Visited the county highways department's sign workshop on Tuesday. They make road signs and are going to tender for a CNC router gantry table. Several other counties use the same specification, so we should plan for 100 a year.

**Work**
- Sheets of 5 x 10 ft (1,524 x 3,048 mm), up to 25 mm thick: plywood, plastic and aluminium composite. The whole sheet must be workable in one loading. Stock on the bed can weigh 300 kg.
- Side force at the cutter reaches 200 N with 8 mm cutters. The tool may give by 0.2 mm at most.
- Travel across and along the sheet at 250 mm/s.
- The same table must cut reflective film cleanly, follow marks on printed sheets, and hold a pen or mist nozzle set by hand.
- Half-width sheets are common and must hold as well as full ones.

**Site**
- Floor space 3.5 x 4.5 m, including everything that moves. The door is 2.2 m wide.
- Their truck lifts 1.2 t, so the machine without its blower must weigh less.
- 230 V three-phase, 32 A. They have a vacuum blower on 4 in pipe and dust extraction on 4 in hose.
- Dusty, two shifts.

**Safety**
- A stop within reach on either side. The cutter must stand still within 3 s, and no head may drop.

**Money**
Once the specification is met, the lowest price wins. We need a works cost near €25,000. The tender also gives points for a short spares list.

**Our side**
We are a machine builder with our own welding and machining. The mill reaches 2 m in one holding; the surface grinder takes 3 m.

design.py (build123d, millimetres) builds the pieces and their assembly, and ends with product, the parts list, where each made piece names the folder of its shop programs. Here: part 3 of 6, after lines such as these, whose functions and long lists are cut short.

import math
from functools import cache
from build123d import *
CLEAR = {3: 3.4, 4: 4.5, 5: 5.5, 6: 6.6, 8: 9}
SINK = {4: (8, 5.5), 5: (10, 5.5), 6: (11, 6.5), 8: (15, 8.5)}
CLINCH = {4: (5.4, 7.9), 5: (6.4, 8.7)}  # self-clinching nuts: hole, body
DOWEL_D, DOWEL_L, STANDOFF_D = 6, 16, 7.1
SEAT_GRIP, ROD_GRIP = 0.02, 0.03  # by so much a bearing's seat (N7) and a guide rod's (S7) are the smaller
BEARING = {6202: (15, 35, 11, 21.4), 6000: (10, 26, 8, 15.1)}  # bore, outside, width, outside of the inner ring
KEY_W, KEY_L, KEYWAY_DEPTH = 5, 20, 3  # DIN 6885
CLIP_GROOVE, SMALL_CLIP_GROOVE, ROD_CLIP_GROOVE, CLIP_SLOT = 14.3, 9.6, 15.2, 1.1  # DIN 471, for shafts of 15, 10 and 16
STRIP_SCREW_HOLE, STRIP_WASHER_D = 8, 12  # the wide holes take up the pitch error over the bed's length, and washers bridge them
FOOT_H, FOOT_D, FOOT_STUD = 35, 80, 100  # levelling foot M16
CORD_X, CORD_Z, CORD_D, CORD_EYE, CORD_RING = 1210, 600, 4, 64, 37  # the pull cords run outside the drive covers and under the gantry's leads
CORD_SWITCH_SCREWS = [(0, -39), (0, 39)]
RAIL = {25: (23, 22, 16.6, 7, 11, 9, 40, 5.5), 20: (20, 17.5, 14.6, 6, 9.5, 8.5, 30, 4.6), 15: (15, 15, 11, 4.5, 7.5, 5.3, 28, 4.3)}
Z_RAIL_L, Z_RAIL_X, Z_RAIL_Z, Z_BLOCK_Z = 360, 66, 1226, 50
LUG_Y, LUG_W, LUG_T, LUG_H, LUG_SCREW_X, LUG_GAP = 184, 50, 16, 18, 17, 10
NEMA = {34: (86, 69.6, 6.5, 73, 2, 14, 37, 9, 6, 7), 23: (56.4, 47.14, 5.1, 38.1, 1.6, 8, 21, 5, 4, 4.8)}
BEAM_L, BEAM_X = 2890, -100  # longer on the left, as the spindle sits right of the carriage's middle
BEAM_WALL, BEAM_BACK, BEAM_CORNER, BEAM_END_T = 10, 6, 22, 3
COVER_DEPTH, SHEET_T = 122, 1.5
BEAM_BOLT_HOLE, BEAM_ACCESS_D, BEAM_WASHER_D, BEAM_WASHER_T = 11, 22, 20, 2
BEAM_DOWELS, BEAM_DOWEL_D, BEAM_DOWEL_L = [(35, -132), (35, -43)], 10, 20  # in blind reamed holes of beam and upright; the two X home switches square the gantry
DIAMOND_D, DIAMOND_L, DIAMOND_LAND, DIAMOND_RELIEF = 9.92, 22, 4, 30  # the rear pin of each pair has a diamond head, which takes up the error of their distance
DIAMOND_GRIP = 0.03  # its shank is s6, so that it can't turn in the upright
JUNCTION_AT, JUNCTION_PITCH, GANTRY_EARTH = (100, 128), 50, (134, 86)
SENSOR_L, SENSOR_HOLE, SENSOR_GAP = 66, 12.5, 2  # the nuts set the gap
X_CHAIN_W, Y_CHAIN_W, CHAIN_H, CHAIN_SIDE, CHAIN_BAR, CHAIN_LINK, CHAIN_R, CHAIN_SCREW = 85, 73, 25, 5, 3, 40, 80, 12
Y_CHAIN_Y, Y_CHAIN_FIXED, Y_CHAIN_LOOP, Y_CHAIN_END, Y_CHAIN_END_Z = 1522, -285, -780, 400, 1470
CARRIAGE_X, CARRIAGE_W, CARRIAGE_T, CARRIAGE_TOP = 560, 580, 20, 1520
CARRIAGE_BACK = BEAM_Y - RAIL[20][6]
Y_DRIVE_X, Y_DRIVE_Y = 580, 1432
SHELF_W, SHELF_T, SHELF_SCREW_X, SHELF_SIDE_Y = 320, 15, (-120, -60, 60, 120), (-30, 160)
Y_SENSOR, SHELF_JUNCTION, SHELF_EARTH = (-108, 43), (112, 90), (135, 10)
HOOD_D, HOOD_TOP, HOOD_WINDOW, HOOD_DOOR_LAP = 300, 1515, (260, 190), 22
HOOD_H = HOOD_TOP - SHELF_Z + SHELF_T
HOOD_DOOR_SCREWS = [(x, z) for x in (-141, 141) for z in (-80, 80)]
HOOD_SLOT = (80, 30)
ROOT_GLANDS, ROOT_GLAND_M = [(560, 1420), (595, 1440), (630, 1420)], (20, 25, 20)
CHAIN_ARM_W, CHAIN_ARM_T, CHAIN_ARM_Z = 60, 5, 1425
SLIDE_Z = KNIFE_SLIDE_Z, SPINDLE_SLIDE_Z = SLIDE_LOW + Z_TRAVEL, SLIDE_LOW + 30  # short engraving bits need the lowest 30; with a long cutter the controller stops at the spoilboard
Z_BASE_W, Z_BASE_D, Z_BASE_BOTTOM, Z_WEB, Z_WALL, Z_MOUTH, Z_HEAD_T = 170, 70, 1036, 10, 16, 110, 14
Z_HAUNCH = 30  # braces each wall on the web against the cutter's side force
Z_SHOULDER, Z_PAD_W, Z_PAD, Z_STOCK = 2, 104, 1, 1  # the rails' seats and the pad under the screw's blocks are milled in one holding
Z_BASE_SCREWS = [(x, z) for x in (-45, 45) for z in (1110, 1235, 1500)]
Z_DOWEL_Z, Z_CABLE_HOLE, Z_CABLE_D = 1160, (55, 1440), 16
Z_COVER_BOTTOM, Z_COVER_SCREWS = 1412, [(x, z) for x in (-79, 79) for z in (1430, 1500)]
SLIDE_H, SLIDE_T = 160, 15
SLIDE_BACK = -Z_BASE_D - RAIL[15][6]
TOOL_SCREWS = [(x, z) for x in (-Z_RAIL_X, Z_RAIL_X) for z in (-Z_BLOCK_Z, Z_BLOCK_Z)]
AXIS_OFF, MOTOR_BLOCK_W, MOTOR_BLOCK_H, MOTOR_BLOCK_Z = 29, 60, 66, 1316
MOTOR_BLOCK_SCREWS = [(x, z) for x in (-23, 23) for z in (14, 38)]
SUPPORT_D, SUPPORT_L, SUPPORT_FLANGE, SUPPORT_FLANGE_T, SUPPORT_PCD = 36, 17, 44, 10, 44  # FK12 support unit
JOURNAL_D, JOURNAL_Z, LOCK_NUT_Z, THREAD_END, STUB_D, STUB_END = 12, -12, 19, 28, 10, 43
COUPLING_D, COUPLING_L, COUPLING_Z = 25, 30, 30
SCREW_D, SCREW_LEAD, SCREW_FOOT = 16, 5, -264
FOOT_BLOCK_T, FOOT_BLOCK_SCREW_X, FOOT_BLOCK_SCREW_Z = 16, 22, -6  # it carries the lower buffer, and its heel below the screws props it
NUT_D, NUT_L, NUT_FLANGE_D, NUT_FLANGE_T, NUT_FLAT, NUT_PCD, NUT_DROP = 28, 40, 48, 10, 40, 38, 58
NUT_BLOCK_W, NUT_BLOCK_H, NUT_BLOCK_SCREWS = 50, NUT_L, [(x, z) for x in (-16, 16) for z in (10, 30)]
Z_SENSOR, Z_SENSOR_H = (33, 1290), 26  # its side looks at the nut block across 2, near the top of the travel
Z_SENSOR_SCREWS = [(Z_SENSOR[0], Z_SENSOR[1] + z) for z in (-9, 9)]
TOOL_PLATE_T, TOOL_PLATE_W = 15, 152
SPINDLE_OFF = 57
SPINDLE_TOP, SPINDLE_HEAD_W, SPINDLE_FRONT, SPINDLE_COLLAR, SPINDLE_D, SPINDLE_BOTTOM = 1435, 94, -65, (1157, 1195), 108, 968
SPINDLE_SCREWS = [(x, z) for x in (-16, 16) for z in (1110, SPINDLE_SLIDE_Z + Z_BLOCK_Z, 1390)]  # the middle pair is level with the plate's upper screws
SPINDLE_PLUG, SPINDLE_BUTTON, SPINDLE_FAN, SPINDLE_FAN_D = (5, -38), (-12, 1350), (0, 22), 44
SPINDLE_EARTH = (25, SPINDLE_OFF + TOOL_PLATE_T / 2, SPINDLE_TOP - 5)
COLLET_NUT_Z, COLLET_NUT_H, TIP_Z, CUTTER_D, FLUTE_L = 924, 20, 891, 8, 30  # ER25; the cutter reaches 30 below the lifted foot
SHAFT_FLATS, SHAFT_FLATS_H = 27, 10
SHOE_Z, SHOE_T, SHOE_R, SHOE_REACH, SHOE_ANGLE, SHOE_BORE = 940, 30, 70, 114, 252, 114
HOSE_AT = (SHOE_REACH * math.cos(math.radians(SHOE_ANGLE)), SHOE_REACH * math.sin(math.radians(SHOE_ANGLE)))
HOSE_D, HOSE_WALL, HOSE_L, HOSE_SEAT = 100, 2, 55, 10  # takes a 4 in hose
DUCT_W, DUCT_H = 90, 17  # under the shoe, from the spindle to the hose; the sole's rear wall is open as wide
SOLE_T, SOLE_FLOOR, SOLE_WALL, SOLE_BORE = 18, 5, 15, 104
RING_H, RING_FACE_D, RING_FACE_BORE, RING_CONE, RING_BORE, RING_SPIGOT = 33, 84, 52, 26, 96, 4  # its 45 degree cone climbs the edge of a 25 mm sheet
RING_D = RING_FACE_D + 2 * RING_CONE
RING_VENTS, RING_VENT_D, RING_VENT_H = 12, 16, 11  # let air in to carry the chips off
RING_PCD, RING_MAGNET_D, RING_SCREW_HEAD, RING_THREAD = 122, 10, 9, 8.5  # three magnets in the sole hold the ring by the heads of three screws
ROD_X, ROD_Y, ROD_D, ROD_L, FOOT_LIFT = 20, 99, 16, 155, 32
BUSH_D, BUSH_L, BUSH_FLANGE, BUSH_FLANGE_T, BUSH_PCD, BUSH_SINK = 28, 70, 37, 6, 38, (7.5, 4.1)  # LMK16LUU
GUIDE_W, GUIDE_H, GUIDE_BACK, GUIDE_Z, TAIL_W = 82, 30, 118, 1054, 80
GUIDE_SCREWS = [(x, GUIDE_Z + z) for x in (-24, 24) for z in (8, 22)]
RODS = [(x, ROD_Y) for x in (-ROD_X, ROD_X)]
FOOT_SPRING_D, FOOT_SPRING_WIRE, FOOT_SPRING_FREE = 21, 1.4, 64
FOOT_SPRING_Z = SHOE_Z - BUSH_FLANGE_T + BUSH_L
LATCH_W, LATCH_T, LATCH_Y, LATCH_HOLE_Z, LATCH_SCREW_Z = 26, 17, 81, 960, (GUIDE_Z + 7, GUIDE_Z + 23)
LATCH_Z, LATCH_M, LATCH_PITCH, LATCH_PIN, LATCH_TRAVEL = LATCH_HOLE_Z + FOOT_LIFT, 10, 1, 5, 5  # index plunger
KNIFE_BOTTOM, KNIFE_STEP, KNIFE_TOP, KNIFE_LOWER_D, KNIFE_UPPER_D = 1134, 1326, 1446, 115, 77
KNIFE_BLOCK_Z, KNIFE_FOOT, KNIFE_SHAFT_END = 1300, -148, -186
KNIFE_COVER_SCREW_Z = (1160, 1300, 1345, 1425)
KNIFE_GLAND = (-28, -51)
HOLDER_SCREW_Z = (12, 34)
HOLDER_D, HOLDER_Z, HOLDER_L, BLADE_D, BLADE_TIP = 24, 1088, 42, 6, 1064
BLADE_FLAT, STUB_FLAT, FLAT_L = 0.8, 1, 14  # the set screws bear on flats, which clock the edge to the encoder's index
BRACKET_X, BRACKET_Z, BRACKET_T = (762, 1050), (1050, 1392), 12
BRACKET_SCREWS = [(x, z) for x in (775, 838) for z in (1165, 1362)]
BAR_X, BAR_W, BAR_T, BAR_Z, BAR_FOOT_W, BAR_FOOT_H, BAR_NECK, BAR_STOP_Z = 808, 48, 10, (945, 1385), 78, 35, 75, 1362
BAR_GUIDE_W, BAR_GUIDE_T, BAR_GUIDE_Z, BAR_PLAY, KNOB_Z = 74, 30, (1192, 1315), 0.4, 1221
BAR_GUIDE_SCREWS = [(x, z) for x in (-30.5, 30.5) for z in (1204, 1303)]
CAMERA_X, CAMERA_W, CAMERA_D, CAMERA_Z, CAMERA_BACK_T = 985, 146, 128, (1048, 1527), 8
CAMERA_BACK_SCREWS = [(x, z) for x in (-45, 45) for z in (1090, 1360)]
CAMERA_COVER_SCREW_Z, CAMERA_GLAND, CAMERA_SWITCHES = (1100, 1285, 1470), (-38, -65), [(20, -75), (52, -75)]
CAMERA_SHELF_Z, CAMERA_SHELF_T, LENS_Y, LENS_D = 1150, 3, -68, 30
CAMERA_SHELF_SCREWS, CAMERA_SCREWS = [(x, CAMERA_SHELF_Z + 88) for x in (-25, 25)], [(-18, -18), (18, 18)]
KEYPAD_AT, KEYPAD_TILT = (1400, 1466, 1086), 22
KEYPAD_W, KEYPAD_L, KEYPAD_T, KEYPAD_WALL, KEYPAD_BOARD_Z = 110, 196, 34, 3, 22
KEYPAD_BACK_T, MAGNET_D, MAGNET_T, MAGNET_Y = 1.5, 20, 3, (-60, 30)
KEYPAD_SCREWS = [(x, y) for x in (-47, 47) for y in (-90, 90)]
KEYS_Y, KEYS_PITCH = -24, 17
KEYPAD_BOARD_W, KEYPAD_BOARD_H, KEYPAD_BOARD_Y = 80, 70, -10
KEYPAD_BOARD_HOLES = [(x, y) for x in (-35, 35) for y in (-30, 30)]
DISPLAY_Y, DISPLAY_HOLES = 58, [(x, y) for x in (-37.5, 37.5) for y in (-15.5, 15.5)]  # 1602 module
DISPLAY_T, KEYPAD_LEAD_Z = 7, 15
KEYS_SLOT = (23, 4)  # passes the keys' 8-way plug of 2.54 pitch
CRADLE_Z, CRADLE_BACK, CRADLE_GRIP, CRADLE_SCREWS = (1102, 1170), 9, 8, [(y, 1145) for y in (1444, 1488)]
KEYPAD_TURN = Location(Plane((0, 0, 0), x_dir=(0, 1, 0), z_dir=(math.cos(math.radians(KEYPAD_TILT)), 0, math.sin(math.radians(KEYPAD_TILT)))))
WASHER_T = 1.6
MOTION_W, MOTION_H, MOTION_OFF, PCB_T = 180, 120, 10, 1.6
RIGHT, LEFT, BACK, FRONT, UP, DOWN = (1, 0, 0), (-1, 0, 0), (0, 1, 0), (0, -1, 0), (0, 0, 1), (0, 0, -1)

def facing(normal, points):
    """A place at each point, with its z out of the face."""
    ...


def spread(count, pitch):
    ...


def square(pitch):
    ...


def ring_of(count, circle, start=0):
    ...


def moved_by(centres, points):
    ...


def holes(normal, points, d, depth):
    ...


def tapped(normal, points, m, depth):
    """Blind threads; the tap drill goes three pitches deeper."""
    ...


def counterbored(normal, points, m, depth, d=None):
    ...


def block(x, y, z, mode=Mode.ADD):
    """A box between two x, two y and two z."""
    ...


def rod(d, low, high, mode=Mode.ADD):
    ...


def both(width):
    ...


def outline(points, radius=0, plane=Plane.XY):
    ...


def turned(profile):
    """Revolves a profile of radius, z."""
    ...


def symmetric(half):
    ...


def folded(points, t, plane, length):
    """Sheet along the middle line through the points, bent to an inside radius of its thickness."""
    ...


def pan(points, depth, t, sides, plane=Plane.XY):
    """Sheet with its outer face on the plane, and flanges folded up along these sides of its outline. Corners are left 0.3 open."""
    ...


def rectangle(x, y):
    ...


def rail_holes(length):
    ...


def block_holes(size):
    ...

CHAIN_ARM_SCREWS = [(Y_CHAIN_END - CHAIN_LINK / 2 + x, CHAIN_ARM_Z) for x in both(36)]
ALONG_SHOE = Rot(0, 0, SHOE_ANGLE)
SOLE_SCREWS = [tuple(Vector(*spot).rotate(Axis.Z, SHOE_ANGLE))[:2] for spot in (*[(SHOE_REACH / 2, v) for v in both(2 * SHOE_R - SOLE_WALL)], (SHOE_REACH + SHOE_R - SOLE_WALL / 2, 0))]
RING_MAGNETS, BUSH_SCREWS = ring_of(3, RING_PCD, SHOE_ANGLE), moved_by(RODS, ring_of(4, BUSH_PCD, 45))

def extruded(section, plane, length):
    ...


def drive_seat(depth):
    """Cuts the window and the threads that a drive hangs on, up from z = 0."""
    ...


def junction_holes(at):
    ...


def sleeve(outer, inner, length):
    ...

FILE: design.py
def make_drive_shelf():
    """Carries the Y drive over the beam; its origin is on the pinion's axis."""
    front = CARRIAGE_BACK - Y_DRIVE_Y
    with BuildPart() as shelf:
        block(both(SHELF_W), (front, LUG_Y + LUG_T / 2), (0, SHELF_T))
        drive_seat(SHELF_T)
        holes(DOWN, [Y_SENSOR], SENSOR_HOLE, SHELF_T)
        holes(DOWN, junction_holes(SHELF_JUNCTION), 4, SHELF_T)
        holes(DOWN, [SHELF_EARTH], 5, SHELF_T)
        tapped(FRONT, [(x, front, SHELF_T / 2) for x in SHELF_SCREW_X], 6, 18)
        for way in (LEFT, RIGHT):
            tapped(way, [(way[0] * SHELF_W / 2, y, SHELF_T / 2) for y in SHELF_SIDE_Y], 5, 11)
    return shelf.part


def make_drive_hood():
    """Its roof lies on z = 0 and its open side on y = 0. Motor, belt and terminals are reached through the window, so the cables stay in their glands."""
    width = SHELF_W + 2 * SHEET_T
    with BuildPart() as hood:
        pan(rectangle(both(width), (0, HOOD_D)), HOOD_H, SHEET_T, (1, 2, 3))
        for (x, y), m in zip(ROOT_GLANDS, ROOT_GLAND_M):
            holes(DOWN, [(Y_DRIVE_X - x, y - CARRIAGE_BACK)], m + 0.2, SHEET_T)
        for way in (LEFT, RIGHT):
            holes(way, [(way[0] * width / 2, Y_DRIVE_Y - CARRIAGE_BACK + y, HOOD_H - SHELF_T / 2) for y in SHELF_SIDE_Y], CLEAR[5], SHEET_T)
        with BuildSketch(Plane.YZ.offset(width / 2)):
            with Locations((Y_CHAIN_Y - CARRIAGE_BACK, HOOD_TOP - Y_CHAIN_END_Z)):
                SlotOverall(*HOOD_SLOT)
        extrude(amount=-SHEET_T, mode=Mode.SUBTRACT)
        with BuildSketch(Plane.XZ.offset(-HOOD_D)):
            with Locations((0, HOOD_H / 2)):
                RectangleRounded(*HOOD_WINDOW, 10)
        extrude(amount=SHEET_T, mode=Mode.SUBTRACT)
        holes(BACK, [(x, HOOD_D, HOOD_H / 2 + z) for x, z in HOOD_DOOR_SCREWS], CLINCH[5][0], SHEET_T)
    return hood.part


def make_hood_door():
    with BuildPart() as door:
        with BuildSketch():
            RectangleRounded(*[size + 2 * HOOD_DOOR_LAP for size in HOOD_WINDOW], 5)
            with GridLocations(1, 16, 1, 8):
                SlotOverall(160, 6, mode=Mode.SUBTRACT)
        extrude(amount=SHEET_T)
        holes(DOWN, HOOD_DOOR_SCREWS, CLEAR[5], SHEET_T)
    return door.part


def make_hood_grommet():
    """The hood's outer face is on z = 0."""
    with BuildPart() as grommet:
        for grow, low, high, mode in ((5, 0, 2, Mode.ADD), (0, -SHEET_T, 0, Mode.ADD), (3, -SHEET_T - 2, -SHEET_T, Mode.ADD), (-5, -SHEET_T - 2, 2, Mode.SUBTRACT)):
            with BuildSketch(Plane.XY.offset(low)):
                SlotOverall(*[size + grow for size in HOOD_SLOT])
            extrude(amount=high - low, mode=mode)
    return grommet.part


def make_chain_arm():
    """Reaches back from the carriage, at y = 0, under the end of the Y chain."""
    t, top, middle = CHAIN_ARM_T, Y_CHAIN_END_Z - CHAIN_H / 2, Y_CHAIN_Y - CARRIAGE_BACK
    with BuildPart() as arm:
        folded([(t / 2, CHAIN_ARM_Z - 14), (t / 2, top - t / 2), (middle + Y_CHAIN_W / 2, top - t / 2)], t, Plane.YZ, CHAIN_ARM_W)
        holes(FRONT, [(x - Y_CHAIN_END + CHAIN_LINK / 2, 0, z) for x, z in CHAIN_ARM_SCREWS], CLEAR[6], t)
        holes(UP, [(0, middle + y, top) for y in both(2 * CHAIN_SCREW)], 5, t)
    return arm.part


def z_base_section(stock=0):
    """With stock, as it is extruded; without, as it is milled."""
    side, mouth, head, front, web = Z_BASE_W / 2, Z_MOUTH / 2, Z_HEAD_T - Z_BASE_D, -Z_BASE_D - Z_SHOULDER, Z_PAD - Z_WEB
    shoulder = Z_RAIL_X + RAIL[15][0] / 2
    lip = [(mouth, front)] if stock else [(shoulder, front), (shoulder, -Z_BASE_D), (mouth, -Z_BASE_D)]
    return symmetric([(side, stock), (side, front + 1), (side - 1, front), *lip, (mouth, head), (side - Z_WALL - 1, head), (side - Z_WALL, head + 1), (side - Z_WALL, web - Z_HAUNCH), (mouth, web),
                      (Z_PAD_W / 2, web), (Z_PAD_W / 2, -Z_WEB - stock)]), []


def screw_line_holes(top, foot):
    """Where the motor block, whose underside is at top, and the foot block are screwed on from behind."""
    return [(x, top + z) for x, z in MOTOR_BLOCK_SCREWS] + [(x, top + foot + FOOT_BLOCK_SCREW_Z) for x in both(2 * FOOT_BLOCK_SCREW_X)]


def make_z_base():
    back = lambda spots: [(x, 0, z) for x, z in spots]
    with BuildPart() as base:
        extruded(z_base_section(), Plane.XY.offset((Z_BASE_BOTTOM + CARRIAGE_TOP) / 2), CARRIAGE_TOP - Z_BASE_BOTTOM)
        holes(FRONT, [(x, -Z_BASE_D, Z_RAIL_Z + z) for x in both(2 * Z_RAIL_X) for z in rail_holes(Z_RAIL_L)], 4, Z_HEAD_T)
        tapped(FRONT, [(x, -Z_BASE_D - Z_SHOULDER, z) for x, z in Z_COVER_SCREWS], 4, 10)
        counterbored(BACK, back(screw_line_holes(MOTOR_BLOCK_Z, SCREW_FOOT)), 5, Z_WEB)
        holes(BACK, back(Z_BASE_SCREWS), CLEAR[6], Z_WEB)
        holes(BACK, back([(0, Z_DOWEL_Z)]), DOWEL_D, Z_WEB)
        holes(BACK, back([Z_CABLE_HOLE]), Z_CABLE_D, Z_WEB + Z_HAUNCH)
        holes(BACK, back(Z_SENSOR_SCREWS), 4, Z_WEB)
    return base.part


def make_z_cover():
    front, top = -Z_BASE_D - Z_SHOULDER - SHEET_T / 2, CARRIAGE_TOP + 1.5 * SHEET_T
    with BuildPart() as cover:
        folded([(front, Z_COVER_BOTTOM), (front, top), (0, top)], SHEET_T, Plane.YZ, Z_BASE_W)
        holes(BACK, [(x, -Z_BASE_D - Z_SHOULDER, z) for x, z in Z_COVER_SCREWS], CLEAR[4], SHEET_T)
    return cover.part


def make_z_slide():
    """Its front lies on y = 0."""
    front = lambda spots: [(x, 0, z) for x, z in spots]
    with BuildPart() as slide:
        block(both(Z_BASE_W + 2), (0, SLIDE_T), both(SLIDE_H))
        counterbored(FRONT, front(moved_by(TOOL_SCREWS, block_holes(15))), 4, SLIDE_T)
        counterbored(FRONT, front(moved_by([(0, -NUT_DROP)], NUT_BLOCK_SCREWS)), 6, SLIDE_T)
        holes(FRONT, front(TOOL_SCREWS), 6, SLIDE_T)
    return slide.part


def make_motor_block():
    """Lines up the support unit and the motor; the window gives a key its way to the coupling."""
    half, pilot = MOTOR_BLOCK_W / 2, NEMA[23][3] + 0.1
    with BuildPart() as housing:
        block(both(MOTOR_BLOCK_W), (-half, AXIS_OFF), (0, MOTOR_BLOCK_H))
        rod(SUPPORT_D, 0, MOTOR_BLOCK_H, Mode.SUBTRACT)
        rod(pilot, MOTOR_BLOCK_H - 4, MOTOR_BLOCK_H, Mode.SUBTRACT)
        holes(FRONT, [(0, -half, COUPLING_Z + COUPLING_L / 2)], 24, half)
        tapped(DOWN, ring_of(4, SUPPORT_PCD, 45), 4, 10)
        tapped(UP, [(x, y, MOTOR_BLOCK_H) for x, y in square(NEMA[23][1])], 5, 12)
        tapped(BACK, [(x, AXIS_OFF, z) for x, z in MOTOR_BLOCK_SCREWS], 5, 10)
    return housing.part


def make_foot_block():
    """The seat is 26 H7: its 6000 bearing floats, and the support unit alone takes the thrust."""
    with BuildPart() as housing:
        block(both(MOTOR_BLOCK_W), (-24, AXIS_OFF), (-FOOT_BLOCK_T, 0))
        rod(BEARING[6000][1], -FOOT_BLOCK_T, 0, Mode.SUBTRACT)
        tapped(BACK, [(x, AXIS_OFF, FOOT_BLOCK_SCREW_Z) for x in both(2 * FOOT_BLOCK_SCREW_X)], 5, 10)
    return housing.part


def make_nut_block():
    front = SLIDE_BACK + Z_WEB + AXIS_OFF
    with BuildPart() as housing:
        block(both(NUT_BLOCK_W), (front, 21), (0, NUT_BLOCK_H))
        rod(NUT_D, 0, NUT_BLOCK_H, Mode.SUBTRACT)
        tapped(DOWN, ring_of(4, NUT_PCD, 45), 5, 12)
        tapped(FRONT, [(x, front, z) for x, z in NUT_BLOCK_SCREWS], 6, 14)
    return housing.part


def screw_shaft(foot, end):
    """A 16 mm shaft with the ends that the support unit, the coupling and the foot bearing take."""
    body, journal, stub, groove = SCREW_D / 2, JOURNAL_D / 2, STUB_D / 2, foot - BEARING[6000][2]
    turned([(0, end), (stub - 0.5, end), (stub, end + 0.5), (stub, groove - CLIP_SLOT), (SMALL_CLIP_GROOVE / 2, groove - CLIP_SLOT), (SMALL_CLIP_GROOVE / 2, groove), (stub, groove), (stub, foot), (body, foot),
            (body, JOURNAL_Z), (journal, JOURNAL_Z), (journal, THREAD_END - 1), (stub, THREAD_END), (stub, STUB_END - 0.5), (stub - 0.5, STUB_END), (0, STUB_END)])


def make_ball_screw():
    with BuildPart() as screw:
        screw_shaft(SCREW_FOOT, SCREW_FOOT - 11)
    return screw.part


def make_ball_nut():
    with BuildPart() as nut:
        rod(NUT_FLANGE_D, -NUT_FLANGE_T, 0)
        block(both(NUT_FLANGE_D), both(NUT_FLAT), (-NUT_FLANGE_T, 0), Mode.INTERSECT)
        holes(UP, ring_of(4, NUT_PCD, 45) + ring_of(2, NUT_PCD), CLEAR[5], NUT_FLANGE_T)
        rod(NUT_D - 0.02, 0, NUT_L)
        rod(SCREW_D + 0.1, -NUT_FLANGE_T, NUT_L, Mode.SUBTRACT)
    return nut.part


def support_inside(play):
    """The collars and inner rings of the support unit, as radius and z."""
    return [(12 + play, JOURNAL_Z), (12 + play, -6 + play), (8.5 + play, -6 + play), (8.5 + play, 13 - play), (12 + play, 13 - play), (12 + play, LOCK_NUT_Z)]


def make_support_housing():
    with BuildPart() as housing:
        rod(54, -SUPPORT_FLANGE_T, 0)
        block(both(SUPPORT_FLANGE), both(SUPPORT_FLANGE), (-SUPPORT_FLANGE_T, 0), Mode.INTERSECT)
        rod(SUPPORT_D - 0.02, 0, SUPPORT_L)
        revolve(outline([(0, JOURNAL_Z), *support_inside(0.03), (0, LOCK_NUT_Z)], plane=Plane.XZ), Axis.Z, mode=Mode.SUBTRACT)
        holes(UP, ring_of(4, SUPPORT_PCD, 45), CLEAR[4], SUPPORT_FLANGE_T)
        holes(DOWN, [(x, y, -SUPPORT_FLANGE_T) for x, y in ring_of(4, SUPPORT_PCD, 45)], 8, 4)
    return housing.part


def make_support_rings():
    with BuildPart() as rings:
        turned([(JOURNAL_D / 2, JOURNAL_Z), *support_inside(0), (JOURNAL_D / 2, LOCK_NUT_Z)])
    return rings.part


def make_bearing_nut():
    with BuildPart() as nut:
        rod(22, 0, 8)
        block(both(19), both(19), (0, 8), Mode.INTERSECT)
        rod(JOURNAL_D, 0, 8, Mode.SUBTRACT)
    return nut.part


def make_coupling():
    with BuildPart() as coupling:
        rod(COUPLING_D, 0, COUPLING_L)
        rod(STUB_D, 0, STUB_END - COUPLING_Z, Mode.SUBTRACT)
        rod(NEMA[23][5], 0, COUPLING_L, Mode.SUBTRACT)
        for z in (5, COUPLING_L - 5):
            block(both(1), (0, COUPLING_D), (z - 5, z + 5), Mode.SUBTRACT)
            holes(RIGHT, [(COUPLING_D / 2, 8.5, z)], 5.5, 7)
    return coupling.part

# ---------------------------------------------------------------- Spindle and pressure foot

def make_spindle_plate():
    """The end of its tongue is the foot's upper stop."""
    wide, head, tongue = TOOL_PLATE_W / 2, SPINDLE_HEAD_W / 2, GUIDE_W / 2
    low, high = (SPINDLE_SLIDE_Z + z for z in both(2 * Z_BLOCK_Z + 30))
    with BuildPart() as plate:
        extrude(outline(symmetric([(tongue, SHOE_Z + SHOE_T + FOOT_LIFT), (tongue, low), (wide, low), (wide, high), (head, high), (head, SPINDLE_EARTH[2])]), 9, Plane.XZ.offset(-SPINDLE_OFF)), TOOL_PLATE_T, dir=BACK)
        counterbored(FRONT, [(x, SPINDLE_OFF, SPINDLE_SLIDE_Z + z) for x, z in TOOL_SCREWS], 6, TOOL_PLATE_T)
        counterbored(FRONT, [(x, SPINDLE_OFF, z) for x, z in GUIDE_SCREWS], 6, TOOL_PLATE_T)
        counterbored(BACK, [(x, SPINDLE_OFF + TOOL_PLATE_T, z) for x, z in SPINDLE_SCREWS], 8, TOOL_PLATE_T)
        tapped(UP, [SPINDLE_EARTH], 5, 9)
    return plate.part


def spindle_inside(play):
    """Shaft and rotor, as radius and z."""
    return [(16 + play, COLLET_NUT_Z + 4), (16 + play, 1040 - play), (27 + play, 1040 - play), (27 + play, 1170 + play), (12 + play, 1170 + play), (12 + play, 1260 + play), (0, 1260 + play)]


def make_spindle_body():
    with BuildPart() as body:
        block(both(SPINDLE_HEAD_W), (SPINDLE_FRONT, SPINDLE_OFF), (SPINDLE_COLLAR[1], SPINDLE_TOP))
        fillet(body.edges().filter_by(Axis.Z), 8)
        chamfer(body.edges().group_by(Axis.Z)[-1], 3)
        rod(SPINDLE_D, SPINDLE_BOTTOM, SPINDLE_COLLAR[0])
        rod(SPINDLE_D - 16, SPINDLE_COLLAR[0], SPINDLE_COLLAR[1])
        rod(60, COLLET_NUT_Z + COLLET_NUT_H + SHAFT_FLATS_H + 1, SPINDLE_BOTTOM)
        block(both(56), (30, SPINDLE_OFF), (SPINDLE_SCREWS[0][1] - 16, SPINDLE_COLLAR[0]))
        with Locations(SPINDLE_PLUG):
            rod(26, SPINDLE_TOP, SPINDLE_TOP + 22)
        with Locations(SPINDLE_FAN):
            rod(SPINDLE_FAN_D, SPINDLE_TOP, SPINDLE_TOP + 30)  # cooling fan
        revolve(outline([(0, COLLET_NUT_Z + 4), *spindle_inside(0.03)], plane=Plane.XZ), Axis.Z, mode=Mode.SUBTRACT)
        holes(BACK, [(x, SPINDLE_OFF, z) for x, z in SPINDLE_SCREWS], 8, 16)
        holes(FRONT, [(SPINDLE_BUTTON[0], SPINDLE_FRONT, SPINDLE_BUTTON[1])], 20, 3)
    return body.part


def make_spindle_collar():
    with BuildPart() as collar:
        rod(SPINDLE_D, *SPINDLE_COLLAR)
        rod(SPINDLE_D - 16, *SPINDLE_COLLAR, Mode.SUBTRACT)
    return collar.part


def make_spindle_button():
    with BuildPart() as button:
        rod(20, -3, 5)
        fillet(button.edges().sort_by(Axis.Z)[-1], 2)
    return button.part


def make_spindle_rotor():
    with BuildPart() as rotor:
        turned([(0, COLLET_NUT_Z + 4), *spindle_inside(0)])
        rod(CUTTER_D + 2, COLLET_NUT_Z, COLLET_NUT_Z + 45, Mode.SUBTRACT)
        for way in (1, -1):
            block(both(32), (way * SHAFT_FLATS / 2, way * 16), [COLLET_NUT_Z + COLLET_NUT_H + z for z in (0, SHAFT_FLATS_H)], Mode.SUBTRACT)
    return rotor.part


def make_collet_nut():
    """ER25, M32 x 1.5, with its collet."""
    with BuildPart() as nut:
        turned([(CUTTER_D / 2, 0), (17, 0), (21, 4), (21, COLLET_NUT_H), (16, COLLET_NUT_H), (16, 4), (CUTTER_D / 2 + 1, 4), (CUTTER_D / 2 + 1, 34), (CUTTER_D / 2, 34)])
        with PolarLocations(21, 6):
            Box(5, 5, 24, mode=Mode.SUBTRACT)
        block(both(0.8), (0, CUTTER_D), (0, 34), Mode.SUBTRACT)
    return nut.part


def make_cutter():
    with BuildPart() as cutter:
        rod(CUTTER_D, 0, 60)
        for way in (1, -1):
            block((0, way * CUTTER_D), (way * 1.2, way * CUTTER_D), (0, FLUTE_L), Mode.SUBTRACT)  # two straight flutes
    return cutter.part


def shoe_outline(radius):
    with BuildSketch() as shape:
        with Locations((HOSE_AT[0] / 2, HOSE_AT[1] / 2)):
            SlotCenterToCenter(SHOE_REACH, 2 * radius, rotation=SHOE_ANGLE)
    return shape.sketch


def make_foot_shoe():
    with BuildPart() as shoe:
        with BuildSketch() as plan:
            add(shoe_outline(SHOE_R))
            Rectangle(TAIL_W, GUIDE_BACK, align=(Align.CENTER, Align.MIN))
            fillet(plan.vertices().filter_by(lambda v: SHOE_R / 2 < v.Y < SHOE_R), 11)
            fillet(plan.vertices().group_by(Axis.Y)[-1], 4)
        extrude(amount=SHOE_T)
        holes(DOWN, [(0, 0)], SHOE_BORE, SHOE_T)
        holes(DOWN, [HOSE_AT], HOSE_D - 2 * HOSE_WALL, SHOE_T)
        holes(UP, [(*HOSE_AT, SHOE_T)], HOSE_D + 0.2, HOSE_SEAT)
        with Locations(ALONG_SHOE):
            block((0, SHOE_REACH), both(DUCT_W), (0, DUCT_H), Mode.SUBTRACT)
        holes(DOWN, RODS, BUSH_D, SHOE_T)
        tapped(DOWN, SOLE_SCREWS + BUSH_SCREWS, 4, 10)
        holes(LEFT, [(-TAIL_W / 2, LATCH_Y, LATCH_HOLE_Z - SHOE_Z)], LATCH_PIN + 0.5, LATCH_TRAVEL + 1)
    return shoe.part


def make_hose_stub():
    return sleeve(HOSE_D, HOSE_D - 2 * HOSE_WALL, HOSE_L)


def make_foot_sole():
    """Air comes in at its open rear, sweeps past the cutter, and takes the chips along the trough to the hose stub."""
    with BuildPart() as sole:
        extrude(shoe_outline(SHOE_R), SOLE_T)
        extrude(Pos(0, 0, SOLE_FLOOR) * shoe_outline(SHOE_R - SOLE_WALL), SOLE_T, mode=Mode.SUBTRACT)
        with Locations(ALONG_SHOE):
            block((-SHOE_R, 0), both(DUCT_W), (SOLE_FLOOR, SOLE_T), Mode.SUBTRACT)
        holes(DOWN, [(0, 0)], SOLE_BORE, SOLE_FLOOR)
        holes(DOWN, RING_MAGNETS, RING_MAGNET_D + 0.2, MAGNET_T)
        counterbored(DOWN, SOLE_SCREWS, 4, SOLE_T)
    return sole.part


def ring_profile():
    face, bore, spigot = RING_FACE_BORE / 2, RING_BORE / 2, SOLE_BORE / 2 - 0.1
    return [(face, -RING_H), (RING_FACE_D / 2, -RING_H), (RING_D / 2, RING_CONE - RING_H), (RING_D / 2, 0), (spigot, 0), (spigot, RING_SPIGOT - 1), (spigot - 1, RING_SPIGOT), (bore, RING_SPIGOT), (bore, bore - face - RING_H)]


def ring_vents():
    """Their mouths on the cone, with z out of it."""
    return [Rot(0, 0, 360 * k / RING_VENTS) * facing((1, 0, -1), [(RING_FACE_D / 2 + RING_VENT_H, 0, RING_VENT_H - RING_H)])[0] for k in range(RING_VENTS)]


def make_foot_ring():
    with BuildPart() as ring:
        turned(ring_profile())
        with Locations(*ring_vents()):
            rod(RING_VENT_D, -RING_VENT_D - 1, 0, Mode.SUBTRACT)
        tapped(UP, RING_MAGNETS, 4, RING_THREAD)
        with Locations(*RING_MAGNETS):
            CounterSinkHole(2, RING_SCREW_HEAD / 2, 4, 90)
    return ring.part


def make_foot_guide():
    front = SPINDLE_OFF + TOOL_PLATE_T
    with BuildPart() as guide:
        block(both(GUIDE_W), (front, GUIDE_BACK), (0, GUIDE_H))
        holes(DOWN, RODS, ROD_D - ROD_GRIP, GUIDE_H)
        tapped(FRONT, [(x, front, z - GUIDE_Z) for x, z in GUIDE_SCREWS], 6, 13)
        tapped(LEFT, [(-GUIDE_W / 2, LATCH_Y, z - GUIDE_Z) for z in LATCH_SCREW_Z], 5, 8)
    return guide.part


def make_guide_rod():
    """Hangs from the guide; the foot rests on the circlip at its lower end."""
    r, groove, clip = ROD_D / 2, ROD_CLIP_GROOVE / 2, SHOE_Z - BUSH_FLANGE_T - GUIDE_Z - GUIDE_H
    with BuildPart() as shaft:
        turned([(0, 0), (r - 1, 0), (r, -1), (r, clip + CLIP_SLOT - 1), (groove, clip + CLIP_SLOT - 1), (groove, clip - 1), (r, clip - 1), (r, 1 - ROD_L), (r - 1, -ROD_L), (0, -ROD_L)])
    return shaft.part


def make_ball_bush():
    with BuildPart() as bush:
        rod(BUSH_PCD + 10, -BUSH_FLANGE_T, 0)
        block(both(BUSH_FLANGE), both(BUSH_FLANGE), (-BUSH_FLANGE_T, 0), Mode.INTERSECT)
        rod(BUSH_D - 0.02, 0, BUSH_L - BUSH_FLANGE_T)
        rod(ROD_D + 0.03, -BUSH_FLANGE_T, BUSH_L, Mode.SUBTRACT)  # its balls bridge this gap
        holes(UP, ring_of(4, BUSH_PCD, 45), CLEAR[4], BUSH_FLANGE_T)
        holes(DOWN, [(x, y, -BUSH_FLANGE_T) for x, y in ring_of(4, BUSH_PCD, 45)], *BUSH_SINK)
    return bush.part


def make_latch_bracket():
    """Hangs beside the shoe's tail, from the guide's left side at x = 0."""
    with BuildPart() as bracket:
        block((-LATCH_T, 0), both(LATCH_W), (LATCH_Z - LATCH_W / 2, GUIDE_Z + GUIDE_H - 1))
        holes(LEFT, [(-LATCH_T, 0, LATCH_Z)], LATCH_M, LATCH_T)
        counterbored(LEFT, [(-LATCH_T, 0, z) for z in LATCH_SCREW_Z], 5, LATCH_T)
    return bracket.part


def make_latch_body():
    with BuildPart() as body:
        turned([(0, 0), *shank(LATCH_M, LATCH_T)])
        hexagon(13, 0, 6)
        rod(LATCH_PIN + 0.06, -LATCH_T, 6, Mode.SUBTRACT)
    return body.part


def make_latch_pin():
    """Pin and knob, with the pin out."""
    with BuildPart() as pin:
        turned([(0, 26.3), (10.5, 26.3), (10.5, 17), (6.5, 12), (6.5, 6.3), *shank(LATCH_PIN, LATCH_T + LATCH_TRAVEL, 6.3)])
        fillet(pin.edges().sort_by(Axis.Z)[-1], 5)
    return pin.part


def make_foot_spring():
    return sleeve(FOOT_SPRING_D, FOOT_SPRING_D - 2 * FOOT_SPRING_WIRE, GUIDE_Z - FOOT_SPRING_Z)


# ---------------------------------------------------------------- Knife head. Its origin is on the floor, on the blade's axis

def make_knife_plate():
    back = AXIS_OFF + TOOL_PLATE_T
    with BuildPart() as plate:
        block(both(TOOL_PLATE_W), (AXIS_OFF, back), (KNIFE_BOTTOM, KNIFE_TOP - 2 * SHEET_T))
        counterbored(FRONT, [(x, AXIS_OFF, KNIFE_SLIDE_Z + z) for x, z in TOOL_SCREWS], 6, TOOL_PLATE_T)
        counterbored(BACK, [(x, back, z) for x, z in screw_line_holes(KNIFE_BLOCK_Z, KNIFE_FOOT)], 5, TOOL_PLATE_T)
        for way in (LEFT, RIGHT):
            tapped(way, [(way[0] * TOOL_PLATE_W / 2, back - TOOL_PLATE_T / 2, z) for z in KNIFE_COVER_SCREW_Z], 4, 9)
    return plate.part


def front_cover(width, heights, depth, screws, back):
    """Front, roof and two sides. Its front lies on z = 0 and y is up; the screws go into the edges of a plate that is back thick."""
    pan(rectangle(both(width), heights), depth, SHEET_T, (1, 2, 3))
    for way in (LEFT, RIGHT):
        holes(way, [(way[0] * width / 2, z, depth - back / 2) for z in screws], CLEAR[4], SHEET_T)


def make_knife_lower_cover():
    width = TOOL_PLATE_W + 2 * SHEET_T
    with BuildPart() as cover:
        front_cover(width, (KNIFE_BOTTOM, KNIFE_STEP), KNIFE_LOWER_D, KNIFE_COVER_SCREW_Z[:2], TOOL_PLATE_T)
        block(both(width), (KNIFE_STEP - SHEET_T, KNIFE_STEP), (KNIFE_LOWER_D - KNIFE_UPPER_D, KNIFE_LOWER_D), Mode.SUBTRACT)
        holes(BACK, [(-KNIFE_GLAND[0], KNIFE_STEP, KNIFE_LOWER_D - AXIS_OFF - TOOL_PLATE_T + KNIFE_GLAND[1])], 20.2, SHEET_T)
    return cover.part


def make_knife_upper_cover():
    with BuildPart() as cover:
        front_cover(TOOL_PLATE_W + 2 * SHEET_T, (KNIFE_STEP - 1, KNIFE_TOP), KNIFE_UPPER_D - 0.2, KNIFE_COVER_SCREW_Z[2:], TOOL_PLATE_T)
    return cover.part


def make_knife_shaft():
    with BuildPart() as shaft:
        screw_shaft(KNIFE_FOOT, KNIFE_SHAFT_END)
        block(both(STUB_D), (-STUB_D / 2, STUB_FLAT - STUB_D / 2), (KNIFE_SHAFT_END, KNIFE_SHAFT_END + FLAT_L), Mode.SUBTRACT)
    return shaft.part


def make_blade_holder():
    socket = HOLDER_Z + HOLDER_L - KNIFE_BLOCK_Z - KNIFE_SHAFT_END
    with BuildPart() as holder:
        turned([(BLADE_D / 2, 0), (HOLDER_D / 2 - 3, 0), (HOLDER_D / 2, 3), (HOLDER_D / 2, HOLDER_L - 0.5), (HOLDER_D / 2 - 0.5, HOLDER_L), (STUB_D / 2, HOLDER_L), (STUB_D / 2, HOLDER_L - socket), (BLADE_D / 2, HOLDER_L - socket)])
        holes(FRONT, [(0, -HOLDER_D / 2, z) for z in HOLDER_SCREW_Z], 5, HOLDER_D / 2)
    return holder.part


def make_blade():
    """Its point lies on the axis, and the flat on its shank is parallel to it."""
    length, screw = KNIFE_BLOCK_Z + KNIFE_SHAFT_END - BLADE_TIP, HOLDER_Z + HOLDER_SCREW_Z[0] - BLADE_TIP
    with BuildPart() as blade:
        rod(BLADE_D - 0.02, 16, length)
        block(both(BLADE_D), (-BLADE_D / 2, BLADE_FLAT - BLADE_D / 2), [screw + z for z in both(FLAT_L)], Mode.SUBTRACT)
        extrude(outline(symmetric([(0, 0), (2.9, 8), (2.9, 18)]), plane=Plane.XZ), 0.4, both=True, taper=70)  # bevelled at 20 degrees from both sides
    return blade.part


# ---------------------------------------------------------------- Accessory bar and camera

def make_side_bracket():
    """Its front lies on y = 0."""
    front = lambda spots: [(x, 0, z) for x, z in spots]
    with BuildPart() as bracket:
        block(BRACKET_X, (0, BRACKET_T), BRACKET_Z)
        counterbored(FRONT, front(BRACKET_SCREWS), 6, BRACKET_T)
        holes(FRONT, front(moved_by([(BAR_X, 0)], BAR_GUIDE_SCREWS)), 5, BRACKET_T)
        holes(FRONT, front(moved_by([(CAMERA_X, 0)], CAMERA_BACK_SCREWS)), 6, BRACKET_T)
    return bracket.part


def make_accessory_bar():
    """Set by hand; a mist nozzle or a pen is screwed to its foot."""
    low, high = BAR_Z
    with BuildPart() as bar:
        extrude(outline(symmetric([(BAR_FOOT_W / 2, low), (BAR_FOOT_W / 2, low + BAR_FOOT_H), (BAR_W / 2, low + BAR_NECK), (BAR_W / 2, high)]), 3, Plane.XZ), BAR_T, dir=FRONT)
        holes(BACK, [(0, 0, BAR_STOP_Z)], 5, BAR_T)
        holes(BACK, [(0, 0, low + BAR_FOOT_H + 15)], 8, BAR_T)
    return bar.part


def make_bar_guide():
    with BuildPart() as guide:
        block(both(BAR_GUIDE_W), (-BAR_GUIDE_T, 0), BAR_GUIDE_Z)
        block(both(BAR_W + BAR_PLAY), (-BAR_T - BAR_PLAY, 0), BAR_GUIDE_Z, Mode.SUBTRACT)
        counterbored(FRONT, [(x, -BAR_GUIDE_T, z) for x, z in BAR_GUIDE_SCREWS], 5, BAR_GUIDE_T)
        holes(FRONT, [(0, -BAR_GUIDE_T, KNOB_Z)], 8, BAR_GUIDE_T - BAR_T)
    return guide.part


def make_star_knob():
    """DIN 6336, 40 across; its stud's tip is at the origin."""
    with BuildPart() as knob:
        with BuildSketch(Plane.XY.offset(37)) as star:
            Circle(20)
            with PolarLocations(23, 7):
                Circle(6, mode=Mode.SUBTRACT)
            fillet(star.vertices(), 2)
        extrude(amount=13)
        rod(15, 25, 37)
        rod(8, 0, 25)
    return knob.part


def make_camera_back():
    width, middle = CAMERA_W - 2 * SHEET_T, -CAMERA_BACK_T / 2
    with BuildPart() as back:
        block(both(width), (-CAMERA_BACK_T, 0), (CAMERA_Z[0], CAMERA_Z[1] - 2 * SHEET_T))
        holes(BACK, [(x, 0, z) for x, z in CAMERA_BACK_SCREWS], CLEAR[6], CAMERA_BACK_T)
        holes(BACK, [(x, 0, z) for x, z in CAMERA_SHELF_SCREWS], 5, CAMERA_BACK_T)
        for way in (LEFT, RIGHT):
            tapped(way, [(way[0] * width / 2, middle, z) for z in CAMERA_COVER_SCREW_Z], 4, 9)
    return back.part


def make_camera_cover():
    with BuildPart() as cover:
        front_cover(CAMERA_W, CAMERA_Z, CAMERA_D, CAMERA_COVER_SCREW_Z, CAMERA_BACK_T)
        holes(BACK, [(-CAMERA_GLAND[0], CAMERA_Z[1], CAMERA_D + CAMERA_GLAND[1])], 20.2, SHEET_T)
        holes(BACK, [(-x, CAMERA_Z[1], CAMERA_D + y) for x, y in CAMERA_SWITCHES], 6.2, SHEET_T)
    return cover.part


def make_camera_shelf():
    t = CAMERA_SHELF_T
    with BuildPart() as shelf:
        folded([(-CAMERA_BACK_T - t / 2, CAMERA_SHELF_Z + 100), (-CAMERA_BACK_T - t / 2, CAMERA_SHELF_Z - t / 2), (LENS_Y - 32, CAMERA_SHELF_Z - t / 2)], t, Plane.YZ, 80)
        holes(BACK, [(x, -CAMERA_BACK_T, z) for x, z in CAMERA_SHELF_SCREWS], CLEAR[5], t)
        holes(UP, [(0, LENS_Y, CAMERA_SHELF_Z)], LENS_D + 1, t)
        holes(UP, [(x, LENS_Y + y, CAMERA_SHELF_Z) for x, y in CAMERA_SCREWS], CLEAR[4], t)
    return shelf.part


def make_camera():
    with BuildPart() as camera:
        block(both(50), both(50), (0, 62))
        chamfer(camera.edges().filter_by(Axis.Z), 2)
        rod(LENS_D, -70, 0)
        rod(LENS_D - 6, -70, -67, Mode.SUBTRACT)
        rod(14, 62, 74)
        holes(DOWN, CAMERA_SCREWS, 4, 7)
    return camera.part


def make_ring_light():
    with BuildPart() as light:
        turned([(LENS_D / 2, 0), (LENS_D / 2, 14), (42, 14), (42, -12), (36, -12)])
        holes(FRONT, [(0, -42, 7)], 4, 42)
    return light.part


# ---------------------------------------------------------------- Keypad

def make_keypad_case():
    inner = KEYPAD_T - KEYPAD_WALL
    on_face = lambda spots, y, z: [(u, y + v, z) for u, v in spots]
    with BuildPart() as case:
        extrude(outline(rectangle(both(KEYPAD_W), both(KEYPAD_L)), 9, Plane.XY.offset(KEYPAD_BACK_T)), KEYPAD_T - KEYPAD_BACK_T)
        fillet(case.edges().group_by(Axis.Z)[-1], 3)
        extrude(outline(rectangle(both(KEYPAD_W - 2 * KEYPAD_WALL), both(KEYPAD_L - 2 * KEYPAD_WALL)), 6), inner, mode=Mode.SUBTRACT)
        with Locations(*KEYPAD_SCREWS):
            rod(12, KEYPAD_BACK_T, inner)
        with Locations(*on_face(KEYPAD_BOARD_HOLES, KEYPAD_BOARD_Y, 0)):
            rod(7, KEYPAD_BOARD_Z, inner)
        with Locations(*on_face(DISPLAY_HOLES, DISPLAY_Y, 0)):
            rod(5.5, inner - DISPLAY_T, inner)
        holes(DOWN, on_face(KEYPAD_SCREWS, 0, KEYPAD_BACK_T), 2.3, 14)
        holes(DOWN, on_face(KEYPAD_BOARD_HOLES, KEYPAD_BOARD_Y, KEYPAD_BOARD_Z), 2.3, 9.5)
        holes(DOWN, on_face(DISPLAY_HOLES, DISPLAY_Y, inner - DISPLAY_T), 1.7, 7)
        block(both(65), [DISPLAY_Y + y for y in both(16)], (inner, KEYPAD_T), Mode.SUBTRACT)
        block(both(KEYS_SLOT[0]), [KEYS_Y - 44 + y for y in both(KEYS_SLOT[1])], (inner, KEYPAD_T), Mode.SUBTRACT)
        holes(FRONT, [(0, -KEYPAD_L / 2, KEYPAD_LEAD_Z)], 12.3, KEYPAD_WALL)
    return case.part


def make_keypad_back():
    """Steel, for the magnets of the cradle."""
    with BuildPart() as back:
        extrude(outline(rectangle(both(KEYPAD_W), both(KEYPAD_L)), 9), KEYPAD_BACK_T)
        holes(DOWN, KEYPAD_SCREWS, 3.3, KEYPAD_BACK_T)
    return back.part


def make_keypad_board():
    with BuildPart() as board:
        block(both(KEYPAD_BOARD_W), both(KEYPAD_BOARD_H), (0, PCB_T))
        holes(DOWN, KEYPAD_BOARD_HOLES, 3.2, PCB_T)
    return board.part


def make_keys():
    with BuildPart() as keys:
        extrude(outline(rectangle(both(76), both(80)), 3), 0.8)
        with BuildSketch(Plane.XY.offset(0.8)):
            with GridLocations(KEYS_PITCH, KEYS_PITCH, 4, 4):
                RectangleRounded(13, 13, 2)
        extrude(amount=0.5)
    return keys.part


def make_display():
    with BuildPart() as display:
        block(both(80), both(36), (-PCB_T, 0))
        block(both(69), both(24), (0, DISPLAY_T))
        holes(UP, DISPLAY_HOLES, 2.6, PCB_T)
    return display.part


def make_keypad_cradle():
    """A wedge on the beam's end, with a tray that the keypad leans in. Its origin is the keypad's, square to the machine."""
    width, low, lean = KEYPAD_W + 7, -KEYPAD_L / 2, math.tan(math.radians(KEYPAD_TILT))
    wall = BEAM_X + BEAM_L / 2 + BEAM_END_T - KEYPAD_AT[0]
    bottom, top = (z - KEYPAD_AT[2] for z in CRADLE_Z)
    screws = [(wall + CRADLE_GRIP, y - KEYPAD_AT[1], z - KEYPAD_AT[2]) for y, z in CRADLE_SCREWS]
    with BuildPart() as cradle:
        extrude(outline([(wall, bottom), (-bottom * lean - 2, bottom), (-top * lean - 2, top), (wall, top)], plane=Plane.XZ), KEYPAD_W / 2 - 16, both=True)
        with Locations(KEYPAD_TURN):
            block(both(width), (low - 4, low + 60), (-CRADLE_BACK, 18))
            block(both(KEYPAD_W - 32), (low, top), (-CRADLE_BACK, 0))
            holes(UP, [(0, y) for y in MAGNET_Y], MAGNET_D + 0.2, MAGNET_T)
            block(both(KEYPAD_W + 1), (low, KEYPAD_L), (0, 20), Mode.SUBTRACT)
            block(both(24), (low - 4, low), (4, 20), Mode.SUBTRACT)
            holes(UP, KEYPAD_SCREWS[::2], 8, 2.8)
        holes(RIGHT, screws, CLEAR[5], CRADLE_GRIP)
        holes(LEFT, screws, SINK[5][0], 40)
    return cradle.part


# ---------------------------------------------------------------- Standard parts

def standard(part, name):
    part.label = name
    return part


def shank(m, length, top=0):
    tip = min(0.12 * m, 0.6)
    return [(m / 2, top), (m / 2, tip - length), (m / 2 - tip, -length), (0, -length)]


def hexagon(flats, low, high, mode=Mode.ADD):
    with BuildSketch(Plane.XY.offset(low)) as section:
        RegularPolygon(flats / 2, 6, major_radius=False)
    extrude(section.sketch, high - low, mode=mode)


@cache
def cap_screw(m, length):
    head, key = {3: (5.5, 2.5), 4: (7, 3), 5: (8.5, 4), 6: (10, 5), 8: (13, 6), 10: (16, 8)}[m]
    with BuildPart() as screw:
        turned([(0, m), (head / 2 - 0.1 * m, m), (head / 2, 0.9 * m), (head / 2, 0), *shank(m, length)])
        hexagon(key, 0.45 * m, m, Mode.SUBTRACT)
    return standard(screw.part, f"ISO4762 M{m}x{length}")


@cache
def button_screw(m, length):
    head, key = {3: (5.7, 2), 4: (7.6, 2.5), 5: (9.5, 3), 6: (10.5, 4), 8: (14, 5)}[m]
    high = 0.55 * m
    with BuildPart() as screw:
        with BuildSketch(Plane.XZ):
            with BuildLine():
                Polyline((head / 2, 0.15 * high), (head / 2, 0), *shank(m, length), (0, high), (0.6 * key, high))
                RadiusArc((0.6 * key, high), (head / 2, 0.15 * high), 0.6 * head)
            make_face()
        revolve(axis=Axis.Z)
        hexagon(key, 0.4 * high, high, Mode.SUBTRACT)
    return standard(screw.part, f"ISO7380 M{m}x{length}")


@cache
def tapping_screw(d, length):
    with BuildPart() as screw:
        turned([(0, 0.8 * d), (0.6 * d, 0.8 * d), (0.95 * d, 0.4 * d), (0.95 * d, 0), *shank(d, length)])
    return standard(screw.part, f"TAPPING {d}x{length}")


@cache
def set_screw(m, length):
    with BuildPart() as screw:
        turned([(0, 0), *shank(m, length)])
        hexagon(m / 2, -0.5 * m, 0, Mode.SUBTRACT)
    return standard(screw.part, f"ISO4026 M{m}x{length}")


def hex_bolt(m, length):
    with BuildPart() as bolt:
        turned([(0, 0), *shank(m, length)])
        hexagon(10, 0, 4)
    return standard(bolt.part, f"ISO4017 M{m}x{length}")


def make_beam_bolt():
    """M10 x 30 with a captive washer, which lies on z = 0."""
    with BuildPart() as bolt:
        with Locations((0, 0, BEAM_WASHER_T)):
            add(cap_screw(10, 30))
        rod(BEAM_WASHER_D, 0, BEAM_WASHER_T)
    return bolt.part


def make_strip_screw():
    """M6 x 18 with a captive washer, which lies on z = 0."""
    with BuildPart() as screw:
        with Locations((0, 0, WASHER_T)):
            add(cap_screw(6, 18))
        rod(STRIP_WASHER_D, 0, WASHER_T)
    return screw.part


def make_ring_screw():
    with BuildPart() as screw:
        turned([(0, 0), (RING_SCREW_HEAD / 2, 0), *shank(4, 8, 2 - RING_SCREW_HEAD / 2)])
        hexagon(2.5, -1.8, 0, Mode.SUBTRACT)
    return standard(screw.part, "ISO10642 M4x8")


def make_door_pin():
    with BuildPart() as stud:
        turned([(0, 0), (3, 0), (3, 7.4), (2.4, 8), (0, 8)])
    return standard(stud.part, "STUD M6x8")


@cache
def hex_nut(m, flats, high):
    with BuildPart() as nut:
        hexagon(flats, 0, high)
        rod(m, 0, high, Mode.SUBTRACT)
    return nut.part


@cache
def clinch_nut(m):
    hole, body = CLINCH[m]
    with BuildPart() as nut:
        turned([(m / 2, -0.9), (hole / 2, -0.9), (hole / 2, 0), (body / 2, 0), (body / 2, 2), (m / 2, 2)])
    return standard(nut.part, f"CLINCH M{m}")


def make_board_standoff():
    with BuildPart() as standoff:
        hexagon(5.5, 0, MOTION_OFF)
        turned([(0, 0), *shank(3, 6)])
        holes(UP, [(0, 0, MOTION_OFF)], 3, 7)
    return standoff.part


def dowel_pin(d, length):
    with BuildPart() as dowel:
        rod(d, 0, length)
        chamfer(dowel.edges().filter_by(GeomType.CIRCLE), 0.1 * d)
    return standard(dowel.part, f"ISO2338 {d}x{length}")


def make_beam_diamond_pin():
    """Its shank is pressed in with the head's two lands toward +x and -x, along the beam."""
    shaft, head, shoulder, lead_in = (BEAM_DOWEL_D + DIAMOND_GRIP) / 2, DIAMOND_D / 2, DIAMOND_L / 2, 0.1 * BEAM_DOWEL_D
    corner = (math.sqrt(head ** 2 - (DIAMOND_LAND / 2) ** 2), DIAMOND_LAND / 2)
    with BuildPart() as pin:
        turned([(0, 0), (shaft - lead_in, 0), (shaft, lead_in), (shaft, shoulder), (head, shoulder), (head, DIAMOND_L - lead_in), (head - lead_in, DIAMOND_L), (0, DIAMOND_L)])
        with BuildSketch(Plane.XY.offset(shoulder)):
            with Locations(Pos(*corner) * Rot(0, 0, -DIAMOND_RELIEF)):
                Rectangle(2 * DIAMOND_D, head, align=(Align.CENTER, Align.MIN))
            mirror(about=Plane.XZ)
            mirror(about=Plane.YZ)
        extrude(amount=DIAMOND_L - shoulder, mode=Mode.SUBTRACT)
    return pin.part


def disc_magnet(d):
    with BuildPart() as magnet:
        rod(d, 0, MAGNET_T)
    return standard(magnet.part, f"MAGNET {d}x{MAGNET_T}")


def make_key():
    with BuildPart() as key:
        with BuildSketch(Plane.YZ):
            SlotOverall(KEY_L, KEY_W, rotation=90)
        extrude(amount=KEY_W)
    return key.part


def circlip(groove, width, lug):
    with BuildPart() as ring:
        with BuildSketch():
            with Locations((0, 0.2 * width)):
                Circle(groove / 2 + 0.8 * width)
            with Locations((-3, -groove / 2 - lug / 2 + 0.8), (3, -groove / 2 - lug / 2 + 0.8)):
                Circle(lug / 2)
                Circle(0.75, mode=Mode.SUBTRACT)
            Circle(groove / 2, mode=Mode.SUBTRACT)
            Rectangle(2.4, groove, align=(Align.CENTER, Align.MAX), mode=Mode.SUBTRACT)
        extrude(amount=1)
    return ring.part


def inner_ring(size):
    bore, _, width, ring = BEARING[size]
    return sleeve(ring, bore, width)


def outer_ring(size):
    _, outside, width, ring = BEARING[size]
    return sleeve(outside, ring + 0.1, width)


def make_foot_stud():
    with BuildPart() as stud:
        turned([(0, FOOT_STUD), (6.8, FOOT_STUD), (8, FOOT_STUD - 1.2), (8, 0), (6, 0), (6, 14 - FOOT_H), (0, 14 - FOOT_H)])
        hexagon(24, -9, 0)
        with Locations((0, 0, 13.5 - FOOT_H)):
            Sphere(10.5)
    return stud.part


def make_foot_pad():
    with BuildPart() as pad:
        turned([(0, -FOOT_H), (FOOT_D / 2, -FOOT_H), (FOOT_D / 2, 4 - FOOT_H), (FOOT_D / 2 - 2, 6 - FOOT_H), (15, 18.5 - FOOT_H), (0, 18.5 - FOOT_H)])
        with Locations((0, 0, 13.5 - FOOT_H)):
            Sphere(10.52, mode=Mode.SUBTRACT)
    return pad.part


def make_home_switch():
    """M12 x 1; it senses at z = 0."""
    with BuildPart() as switch:
        rod(12, 0, SENSOR_L)
        rod(9, SENSOR_L, SENSOR_L + 6)
    return switch.part


def make_z_switch():
    with BuildPart() as switch:
        block(both(12), both(32), (0, Z_SENSOR_H))
        chamfer(switch.edges().group_by(Axis.Z)[-1], 1)
        holes(DOWN, [(0, z - Z_SENSOR[1]) for _, z in Z_SENSOR_SCREWS], CLEAR[4], Z_SENSOR_H)
    return switch.part


def make_junction_block():
    with BuildPart() as strip:
        block(both(22), both(JUNCTION_PITCH + 10), (0, 4))
        block(both(22), both(JUNCTION_PITCH - 10), (4, 18))
        holes(UP, [(x, y, 18) for x in both(10) for y in spread(8, 5)], 3.5, 3)
        holes(DOWN, junction_holes((0, 0)), CLEAR[4], 4)
    return strip.part


@cache
def gland(m, bore):
    """It seats on z = 0, its thread toward -z."""
    with BuildPart() as body:
        turned([(0, -9), (m / 2, -9), (m / 2, 7), (m / 2 + 2, 7), (m / 2 + 2, m + 1), (m / 2 - 1, m + 6), (0, m + 6)])
        hexagon(m + 4, 0, 5)
        rod(bore, -9, m + 6, Mode.SUBTRACT)
    return body.part


def panel_switch(d, collar, behind, depth):
    """A threaded barrel with a collar on z = 0 and its contacts behind the panel."""
    with BuildPart() as body:
        rod(d, -13, 0)
        rod(collar, 0, 0.4 * d)
        block(both(behind), both(behind), (-depth, -13))
    return body.part


def make_stop_mushroom():
    with BuildPart() as head:
        rod(40, 21, 39)
        fillet(head.edges().sort_by(Axis.Z)[-1], 8)
        rod(18, 8.8, 21)
    return head.part


def make_cord_switch():
    """The cord hooks into its eye and pulls along z."""
    with BuildPart() as switch:
        block(both(40), both(92), (0, 6))
        block(both(40), both(66), (0, 38))
        rod(14, 38, CORD_EYE)
        holes(RIGHT, [(7, 0, CORD_EYE - 8)], 6, 14)
        holes(DOWN, CORD_SWITCH_SCREWS, CLEAR[5], 6)
    return switch.part
